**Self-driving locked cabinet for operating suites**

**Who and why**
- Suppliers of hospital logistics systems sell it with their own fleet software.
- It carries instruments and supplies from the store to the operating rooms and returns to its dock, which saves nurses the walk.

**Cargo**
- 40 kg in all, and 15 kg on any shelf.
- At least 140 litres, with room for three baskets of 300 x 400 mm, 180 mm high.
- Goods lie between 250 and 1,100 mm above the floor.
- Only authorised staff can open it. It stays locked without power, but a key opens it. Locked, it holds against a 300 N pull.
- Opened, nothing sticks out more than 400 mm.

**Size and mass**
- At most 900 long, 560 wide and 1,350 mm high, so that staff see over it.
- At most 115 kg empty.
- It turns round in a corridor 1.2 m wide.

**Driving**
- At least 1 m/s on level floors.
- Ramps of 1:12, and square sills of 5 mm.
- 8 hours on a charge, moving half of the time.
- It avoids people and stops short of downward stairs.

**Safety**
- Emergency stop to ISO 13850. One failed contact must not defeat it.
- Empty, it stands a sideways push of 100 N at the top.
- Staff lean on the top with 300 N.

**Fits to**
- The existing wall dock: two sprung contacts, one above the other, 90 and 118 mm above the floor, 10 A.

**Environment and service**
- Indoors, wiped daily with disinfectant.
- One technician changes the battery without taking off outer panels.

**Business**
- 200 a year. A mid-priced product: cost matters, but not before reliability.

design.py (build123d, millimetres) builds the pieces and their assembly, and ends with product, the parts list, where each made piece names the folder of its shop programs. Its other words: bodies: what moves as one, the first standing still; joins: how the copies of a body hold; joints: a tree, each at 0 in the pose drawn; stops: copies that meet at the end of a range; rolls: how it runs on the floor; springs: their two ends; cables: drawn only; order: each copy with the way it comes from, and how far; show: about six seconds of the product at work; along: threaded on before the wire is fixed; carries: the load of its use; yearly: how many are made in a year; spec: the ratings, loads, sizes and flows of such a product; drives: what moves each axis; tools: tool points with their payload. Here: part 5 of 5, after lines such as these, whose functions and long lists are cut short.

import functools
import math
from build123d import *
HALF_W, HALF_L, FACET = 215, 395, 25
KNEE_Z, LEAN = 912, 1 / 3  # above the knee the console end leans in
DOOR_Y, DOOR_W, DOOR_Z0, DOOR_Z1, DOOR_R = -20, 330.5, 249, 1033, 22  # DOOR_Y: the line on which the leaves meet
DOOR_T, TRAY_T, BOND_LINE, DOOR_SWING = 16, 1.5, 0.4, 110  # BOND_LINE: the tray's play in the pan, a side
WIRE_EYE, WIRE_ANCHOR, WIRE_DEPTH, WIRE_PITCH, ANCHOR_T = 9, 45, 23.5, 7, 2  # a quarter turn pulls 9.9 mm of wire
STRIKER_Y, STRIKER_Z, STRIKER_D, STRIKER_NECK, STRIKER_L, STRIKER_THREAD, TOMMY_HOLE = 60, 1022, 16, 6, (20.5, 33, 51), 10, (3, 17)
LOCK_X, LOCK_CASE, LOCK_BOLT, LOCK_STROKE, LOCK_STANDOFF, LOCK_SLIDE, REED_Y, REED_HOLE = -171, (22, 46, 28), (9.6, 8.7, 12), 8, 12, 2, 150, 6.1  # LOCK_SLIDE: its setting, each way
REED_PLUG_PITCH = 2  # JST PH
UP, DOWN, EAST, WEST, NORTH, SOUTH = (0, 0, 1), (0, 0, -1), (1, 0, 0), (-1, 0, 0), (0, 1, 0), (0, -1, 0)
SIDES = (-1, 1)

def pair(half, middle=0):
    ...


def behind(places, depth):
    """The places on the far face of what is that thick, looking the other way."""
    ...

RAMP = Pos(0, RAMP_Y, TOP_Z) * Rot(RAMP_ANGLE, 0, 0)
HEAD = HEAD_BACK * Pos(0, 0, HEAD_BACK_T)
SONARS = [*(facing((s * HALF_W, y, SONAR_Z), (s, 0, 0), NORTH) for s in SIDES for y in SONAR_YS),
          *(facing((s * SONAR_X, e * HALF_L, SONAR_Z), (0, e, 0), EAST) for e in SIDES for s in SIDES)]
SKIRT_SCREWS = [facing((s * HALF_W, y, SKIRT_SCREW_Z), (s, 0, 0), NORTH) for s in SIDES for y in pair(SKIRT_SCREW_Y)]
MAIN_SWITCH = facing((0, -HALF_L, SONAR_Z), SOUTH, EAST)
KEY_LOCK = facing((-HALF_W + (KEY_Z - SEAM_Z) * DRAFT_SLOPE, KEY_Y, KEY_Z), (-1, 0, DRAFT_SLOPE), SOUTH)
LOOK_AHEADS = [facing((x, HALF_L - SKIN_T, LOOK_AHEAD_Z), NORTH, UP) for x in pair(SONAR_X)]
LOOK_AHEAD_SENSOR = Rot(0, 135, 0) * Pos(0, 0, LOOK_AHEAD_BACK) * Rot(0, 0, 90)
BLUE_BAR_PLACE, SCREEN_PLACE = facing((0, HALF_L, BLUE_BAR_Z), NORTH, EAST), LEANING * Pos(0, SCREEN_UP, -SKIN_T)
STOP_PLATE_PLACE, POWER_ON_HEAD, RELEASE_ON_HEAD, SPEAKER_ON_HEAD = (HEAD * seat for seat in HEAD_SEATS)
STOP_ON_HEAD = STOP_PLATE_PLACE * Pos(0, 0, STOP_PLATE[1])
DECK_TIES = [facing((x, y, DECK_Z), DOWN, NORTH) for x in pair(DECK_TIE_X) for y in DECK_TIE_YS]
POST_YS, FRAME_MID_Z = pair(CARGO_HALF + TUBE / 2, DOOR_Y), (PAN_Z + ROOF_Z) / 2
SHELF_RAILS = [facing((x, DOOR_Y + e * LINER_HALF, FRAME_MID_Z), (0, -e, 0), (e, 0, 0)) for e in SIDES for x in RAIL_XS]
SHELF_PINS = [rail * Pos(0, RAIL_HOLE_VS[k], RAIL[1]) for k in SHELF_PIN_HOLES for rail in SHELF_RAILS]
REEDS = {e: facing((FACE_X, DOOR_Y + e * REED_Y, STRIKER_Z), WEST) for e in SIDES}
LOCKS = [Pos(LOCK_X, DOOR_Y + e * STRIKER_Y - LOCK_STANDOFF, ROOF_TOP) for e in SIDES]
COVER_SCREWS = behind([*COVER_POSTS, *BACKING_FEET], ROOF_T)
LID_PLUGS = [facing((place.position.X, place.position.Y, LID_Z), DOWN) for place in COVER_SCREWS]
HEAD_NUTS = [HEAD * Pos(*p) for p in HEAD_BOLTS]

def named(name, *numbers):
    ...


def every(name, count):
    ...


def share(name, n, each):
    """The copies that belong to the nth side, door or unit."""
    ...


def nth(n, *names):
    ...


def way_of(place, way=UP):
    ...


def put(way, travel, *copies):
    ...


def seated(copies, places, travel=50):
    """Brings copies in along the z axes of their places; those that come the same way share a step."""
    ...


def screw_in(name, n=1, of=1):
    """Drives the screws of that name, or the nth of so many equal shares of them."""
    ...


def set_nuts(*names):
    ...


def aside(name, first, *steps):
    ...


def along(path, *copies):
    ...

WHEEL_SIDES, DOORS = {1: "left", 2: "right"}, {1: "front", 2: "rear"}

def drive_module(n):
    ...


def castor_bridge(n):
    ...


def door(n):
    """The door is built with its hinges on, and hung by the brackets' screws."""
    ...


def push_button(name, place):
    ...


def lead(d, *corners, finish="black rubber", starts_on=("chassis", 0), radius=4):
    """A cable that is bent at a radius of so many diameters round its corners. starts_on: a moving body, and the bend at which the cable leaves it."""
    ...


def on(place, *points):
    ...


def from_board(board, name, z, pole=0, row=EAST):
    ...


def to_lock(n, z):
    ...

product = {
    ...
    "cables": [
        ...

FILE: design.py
        *(cable for n, end in DOORS.items() for y in [-SIDES[n - 1] * WIRE_PITCH / 2] for cable in (
            lead(3, *from_board("lock", f"{end} lock", 1028), *[(-130, -105, 1028)] * (n == 2), *to_lock(n, STRIKER_Z)),
            *(lead(1.2, *from_board("lock", f"{end} reed", 1034 + pole, pole, NORTH), *[(-135, -100 + pole, 1034 + pole)] * (n == 2), *on(REEDS[SIDES[n - 1]] * Pos(-pole, 0), (0, 0, -50), (0, 0, -20)), finish="grey rubber") for pole in pair(REED_PLUG_PITCH / 2)),
            lead(1.2, *on(KEY_LOCK, (WIRE_EYE, y / 5, -16.2), (WIRE_EYE, y / 5, -WIRE_DEPTH), (WIRE_ANCHOR, y, -WIRE_DEPTH)), finish="steel", starts_on=("release key", 1)),
            lead(3, *on(KEY_LOCK, (WIRE_ANCHOR, y, -WIRE_DEPTH), (WIRE_ANCHOR + 25, y, -WIRE_DEPTH)),
                 *on(LOCKS[n - 1], (32 - y, 20, 44 + y), (32 - y, -LOCK_CASE[1] - 14, 40 + y), (5, -LOCK_CASE[1] - 14, 18), (5, -LOCK_CASE[1], 18))))),
    ],
    "rolls": {"along": list(NORTH), "wheels": [*([f"{side} wheel", f"Tyre-{n}"] for n, side in WHEEL_SIDES.items()), *([f"castor wheel {n}", f"Castor wheel-{n}"] for n in (1, 2, 3, 4))]},
    "tools": [{"on": "Floor hatch-1", "at": [0, DOOR_Y, FRAME_MID_Z], "payload_kg": 40}],
    "carries": [{"on": ["Shelf-1"], "newtons": 150}, {"on": ["Shelf-2"], "newtons": 150}, {"on": ["Floor hatch-1"], "newtons": 400}],
    "order": [
        {"put": ["Bottom plate-1"]}, *set_nuts("Rod foot nut", "Bridge nut", "Skirt nut", "Battery nut"), *put(UP, 20, *every("Spring rod", 2)), *put(UP, 150, *every("Rod nut", 2)), *put(UP, 150, *every("Rod tube", 2)),
        *put(UP, 150, *every("Stop pad", 2)), *put(UP, 150, "Battery tray-1"), *screw_in("Battery screw"),
        *aside("bumper beam", "Bumper beam-1", set_nuts("Bumper beam nut")), *put(UP, 20, *every("Bumper beam spacer", 4)), *put(UP, 30, "@bumper beam"), *screw_in("Bumper beam screw"),
        *castor_bridge(1), *castor_bridge(2), *screw_in("Bridge screw"), *drive_module(1), *drive_module(2), *put(UP, 120, "Twist beam-1"), *screw_in("Twist beam screw"),
        *put(UP, 150, *every("Long post", 4)), *screw_in("Long post screw"),
        *aside("laser", "Laser bracket-1", put(UP, 20, "Laser scanner-1"), screw_in("Laser screw")), *put(UP, 80, "@laser"), *screw_in("Laser bracket screw"),
        *aside("deck", "Deck-1", set_nuts("Deck nut"), put(UP, 20, *every("Grommet", 5), *every("Riser", 4)), screw_in("Riser screw"),
               put(DOWN, 20, *every("Cable tie mount", len(DECK_TIES)))), *put(UP, 60, "@deck"), *screw_in("Deck screw"),
        *aside("electronics", "Electronics tray-1", put(DOWN, 20, *every("Tray standoff", 10)), set_nuts("Unit nut"), put(UP, 20, "Power board-1", "Motion board-1"), screw_in("Base board screw")),
        *put(UP, 90, "@electronics"), *put(UP, 90, "Computer-1", "Motor driver-1", "Reserve battery-1"), *screw_in("Unit screw"), *screw_in("Tray screw"),
        *put(UP, 20, *every("Slot floor spacer", 4)), *put(UP, 90, "Slot floor-1"), *screw_in("Slot floor screw"),

        *aside("roof", "Roof plate-1", put(DOWN, 20, *every("Roof standoff", 6)), set_nuts("Roof nut")),
        *aside("camera", "Camera bracket-1", set_nuts("Camera bracket nut"), put(SOUTH, 20, "Depth camera-1"), screw_in("Camera screw", 1, 2)),
        *aside("frame", "Floor pan-1", set_nuts("Peg nut"), put(UP, 40, *every("Door post", 2), *every("Far post", 2)), put(UP, 800, *every("Floor rail", 2), *every("Long rail", 2)),
               put(UP, 800, *every("Cross rail", 4)), put(UP, 40, "@roof"), put(UP, 20, *named("Grommet", 6, 7)),
               set_nuts("Hinge nut", "Liner nut", "Side skin nut", "Hatch nut"), put(NORTH, 120, *every("Wiring duct", 2)), screw_in("Skin peg"), along([(0, 10, 0), (0, 0, -50)], "@camera"), screw_in("Camera bracket screw")),
        *put(UP, 60, "@frame"), *along([(0, 0, 60), (-400, 0, 0)], *every("Cabinet bolt", 4)),

        *(step for n, s in enumerate(SIDES, 1) for step in aside(f"bumper cap {n}", f"Bumper cap-{n}", put((-s, 0, 0), 10, *share("Small insert", n, 2)))),
        *aside("skirt", "Skirt light end-1", put(WEST, 50, "Skirt door side-1"), put(EAST, 50, "Skirt far side-1"), seated(every("Sonar pair", 10), behind(SONARS[:10], 0), 20),
               put(UP, 20, *share("Cliff sensor", 1, 2)), put(NORTH, 20, "Skirt plug-1"), push_button("Main switch", MAIN_SWITCH), put(WEST, 30, "@bumper cap 1"), put(EAST, 30, "@bumper cap 2"), screw_in("Bumper cap screw")),
        *put(SOUTH, 2 * HALF_L, "@skirt"), *seated(every("Skirt washer", 4), SKIRT_SCREWS, 20), *screw_in("Skirt screw"),
        *aside("contacts", "Contact block-1", put(NORTH, 10, *share("Small insert", 3, 2), *every("Charging contact", 2)), put(SOUTH, 10, *every("Contact washer", 4)), screw_in("Contact screw"),
               *(put(SOUTH, 20, *every(name, 2)) for name in ("Terminal sleeve", "Ring terminal", "Terminal spring washer")), screw_in("Terminal screw")),
        *aside("end panel", "Skirt console end-1", put(SOUTH, 20, *share("Sonar pair", 6, 2)), put(UP, 20, *share("Cliff sensor", 2, 2)), put(SOUTH, 30, "@contacts"), screw_in("Contact block screw"),
               put(SOUTH, 20, "End panel plug-1"), put(NORTH, 90, "Bumper switch edge-1")),
        *put(NORTH, 100, "@end panel"), *screw_in("End panel screw"),

        *aside("liner", "Liner shell-1", put(WEST, 420, "Liner lid-1", "Liner floor-1"), along([(0, 0, 10), (-430, 0, 0)], "Hatch seal-1")), *put(WEST, 430, "@liner"), *screw_in("Liner screw"),
        *along([(0, 0, 255), (-430, 0, 0)], "Battery-1"), *aside("clamp", "Battery clamp-1", put(DOWN, 10, "Clamp pad-1")), *along([(0, 0, 130), (-430, 0, 0)], "@clamp"),
        *along([(0, 0, 130), (-430, 0, 0)], *every("Battery clamp screw", 2)),
        *along([(0, 0, 10), (-430, 0, 0)], "Floor hatch-1"), *screw_in("Hatch screw"),
        *seated(every("Shelf rail", 4), SHELF_RAILS, 30), *screw_in("Rail screw"), *seated(every("Shelf pin", 8), SHELF_PINS, 20),
        *along([(0, 0, 10), (-430, 0, 0)], *every("Shelf", 2)), *put(WEST, 40, "Door gasket-1", *every("Reed switch", 2)),
        *door(1), *door(2),
        *along([(0, -10, 0), (0, 0, 50)], *nth(1, "Door lock", "Lock bolt")), *along([(0, -10, 0), (0, 0, 50)], *nth(2, "Door lock", "Lock bolt")), *screw_in("Lock screw"),
        *put(UP, 40, "Lock board-1", "Antenna-1", "Cover plug-1"), *screw_in("Lock board screw"),

        *aside("leading camera", "Camera yoke-1", put(NORTH, 40, "Depth camera-2"), screw_in("Camera screw", 2, 2)),
        *(step for n, place in enumerate(LOOK_AHEADS, 1) for step in aside(f"look-ahead {n}", f"Look-ahead bracket-{n}", put(way_of(place * LOOK_AHEAD_SENSOR), 20, f"Cliff sensor-{n + 4}"))),
        *aside("console skin", "Rear skin-1", put(way_of(SCREEN_PLACE, DOWN), 30, "Touch screen-1"), put(SOUTH, 30, "@leading camera", "@look-ahead 1", "@look-ahead 2"),
               put(NORTH, 20, "Blue LED bar-1", "Camera window-2", *every("Look-ahead window", 2))),
        *along([(0, 0, 7), (0, -60, 0)], "Front skin-1"), *along([(0, 0, 7), (0, 150, 0)], "@console skin"), *screw_in("Skin screw"),
        *put(SOUTH, 400, "Front band-1"), *put(NORTH, 440, "Rear band-1"), *put(SOUTH, 20, "Camera window-1"),
        *(step for n in (1, 2) for step in aside(f"ear {n}", f"Ear block-{n}", put(way_of(HEAD, DOWN), 20, *share("Large insert", n, 2)))),
        *aside("head", "Head-1", put(way_of(HEAD, DOWN), 20, "@ear 1"), put(way_of(HEAD, DOWN), 20, "@ear 2"), push_button("Power switch", POWER_ON_HEAD), push_button("Brake release", RELEASE_ON_HEAD),
               put(way_of(STOP_ON_HEAD), 10, "Stop plate-1"), put(way_of(STOP_ON_HEAD), 30, "Emergency stop body-1", "Emergency stop head-1"), put(way_of(STOP_ON_HEAD, DOWN), 20, "Emergency stop nut-1"),
               put(way_of(HEAD, DOWN), 80, "Emergency stop contacts-1"), put(way_of(SPEAKER_ON_HEAD, DOWN), 20, "Speaker-1")),
        *(step for n in (1, 2, 3, 4) for step in aside(f"post {n}", f"Cover post-{n}", put(DOWN, 20, f"Large insert-{n + 4}"))), *aside("backing", "Head backing-1", set_nuts("Backing nut")),
        *aside("top", "Top cover-1", put(DOWN, 80, *every("Cover prop", 4), *(f"@post {n}" for n in (1, 2, 3, 4))), put((0, -1, 1), 40, "U trim-1"), put((0, -1, 1), 40, "Tongue-1"), put((0, -1, 1), 40, "LED strip-1"),
               put((0, -1, 1), 40, "Diffuser-1"), put(UP, 20, "Top panel-1", "Visor-1"), put(UP, 20, "Inlay-1"), put(way_of(RAMP), 20, "Fascia-1"), put(way_of(RAMP), 30, "Badge reader-1", "Fingerprint reader-1", "Code scanner-1"),
               put(way_of(KEY_LOCK), 30, "Release lock barrel-1", "Release lock plug-1"), put(way_of(KEY_LOCK, DOWN), 20, "Wire anchor-1"),
               put(way_of(KEY_LOCK, DOWN), 20, "Release lock nut-1"), put(way_of(KEY_LOCK, DOWN), 20, "Release lock cam-1"),
               put(way_of(HEAD), 20, "Head back-1"), put(way_of(HEAD), 20, "Grommet-8"), along([(0, -20, 0), (0, 0, -150)], "@backing"),
               along([way_of(HEAD, (0, 0, -20)), (0, -30, -40), (0, 0, -120)], *every("Head screw", 4)), seated(every("Head nut", 4), HEAD_NUTS, 20),
               put(way_of(HEAD), 60, "@head"), screw_in("Ear screw")),
        *put((0, -LEAN, 1), 100, "@top"), *put(DOWN, 100, *every("Cover screw", len(COVER_SCREWS))), *put(DOWN, 20, *every("Hole plug", len(LID_PLUGS))),  # with the doors open
        *put(EAST, 30, "Side skin-1"), *screw_in("Side skin screw"),
        *put(way_of(KEY_LOCK), 30, "Release key-1"),
    ],
    "show": [
        {"move": {"roll": -80, **{f"castor fork {n}": 180 for n in (1, 2, 3, 4)}}, "seconds": 0.6},
        {"move": {"roll": -500}, "seconds": 1},
        {"light": True, "move": {"front bolt": LOCK_STROKE, "rear bolt": LOCK_STROKE}, "seconds": 0.4},
        {"move": {"front door": DOOR_SWING, "rear door": DOOR_SWING}, "seconds": 1.3},
        {"move": {"front door": 0, "rear door": 0}, "seconds": 1},
        {"move": {"front bolt": 0, "rear bolt": 0}, "seconds": 0.3},
        {"move": {"roll": -420, **{f"castor fork {n}": 0 for n in (1, 2, 3, 4)}}, "seconds": 0.6},
        {"move": {"roll": 0}, "seconds": 1},
    ],
    "spec": {"grams": 100000, "size": [810, 509, 1208], "volts": 25.6, "run_hours": 8},
}
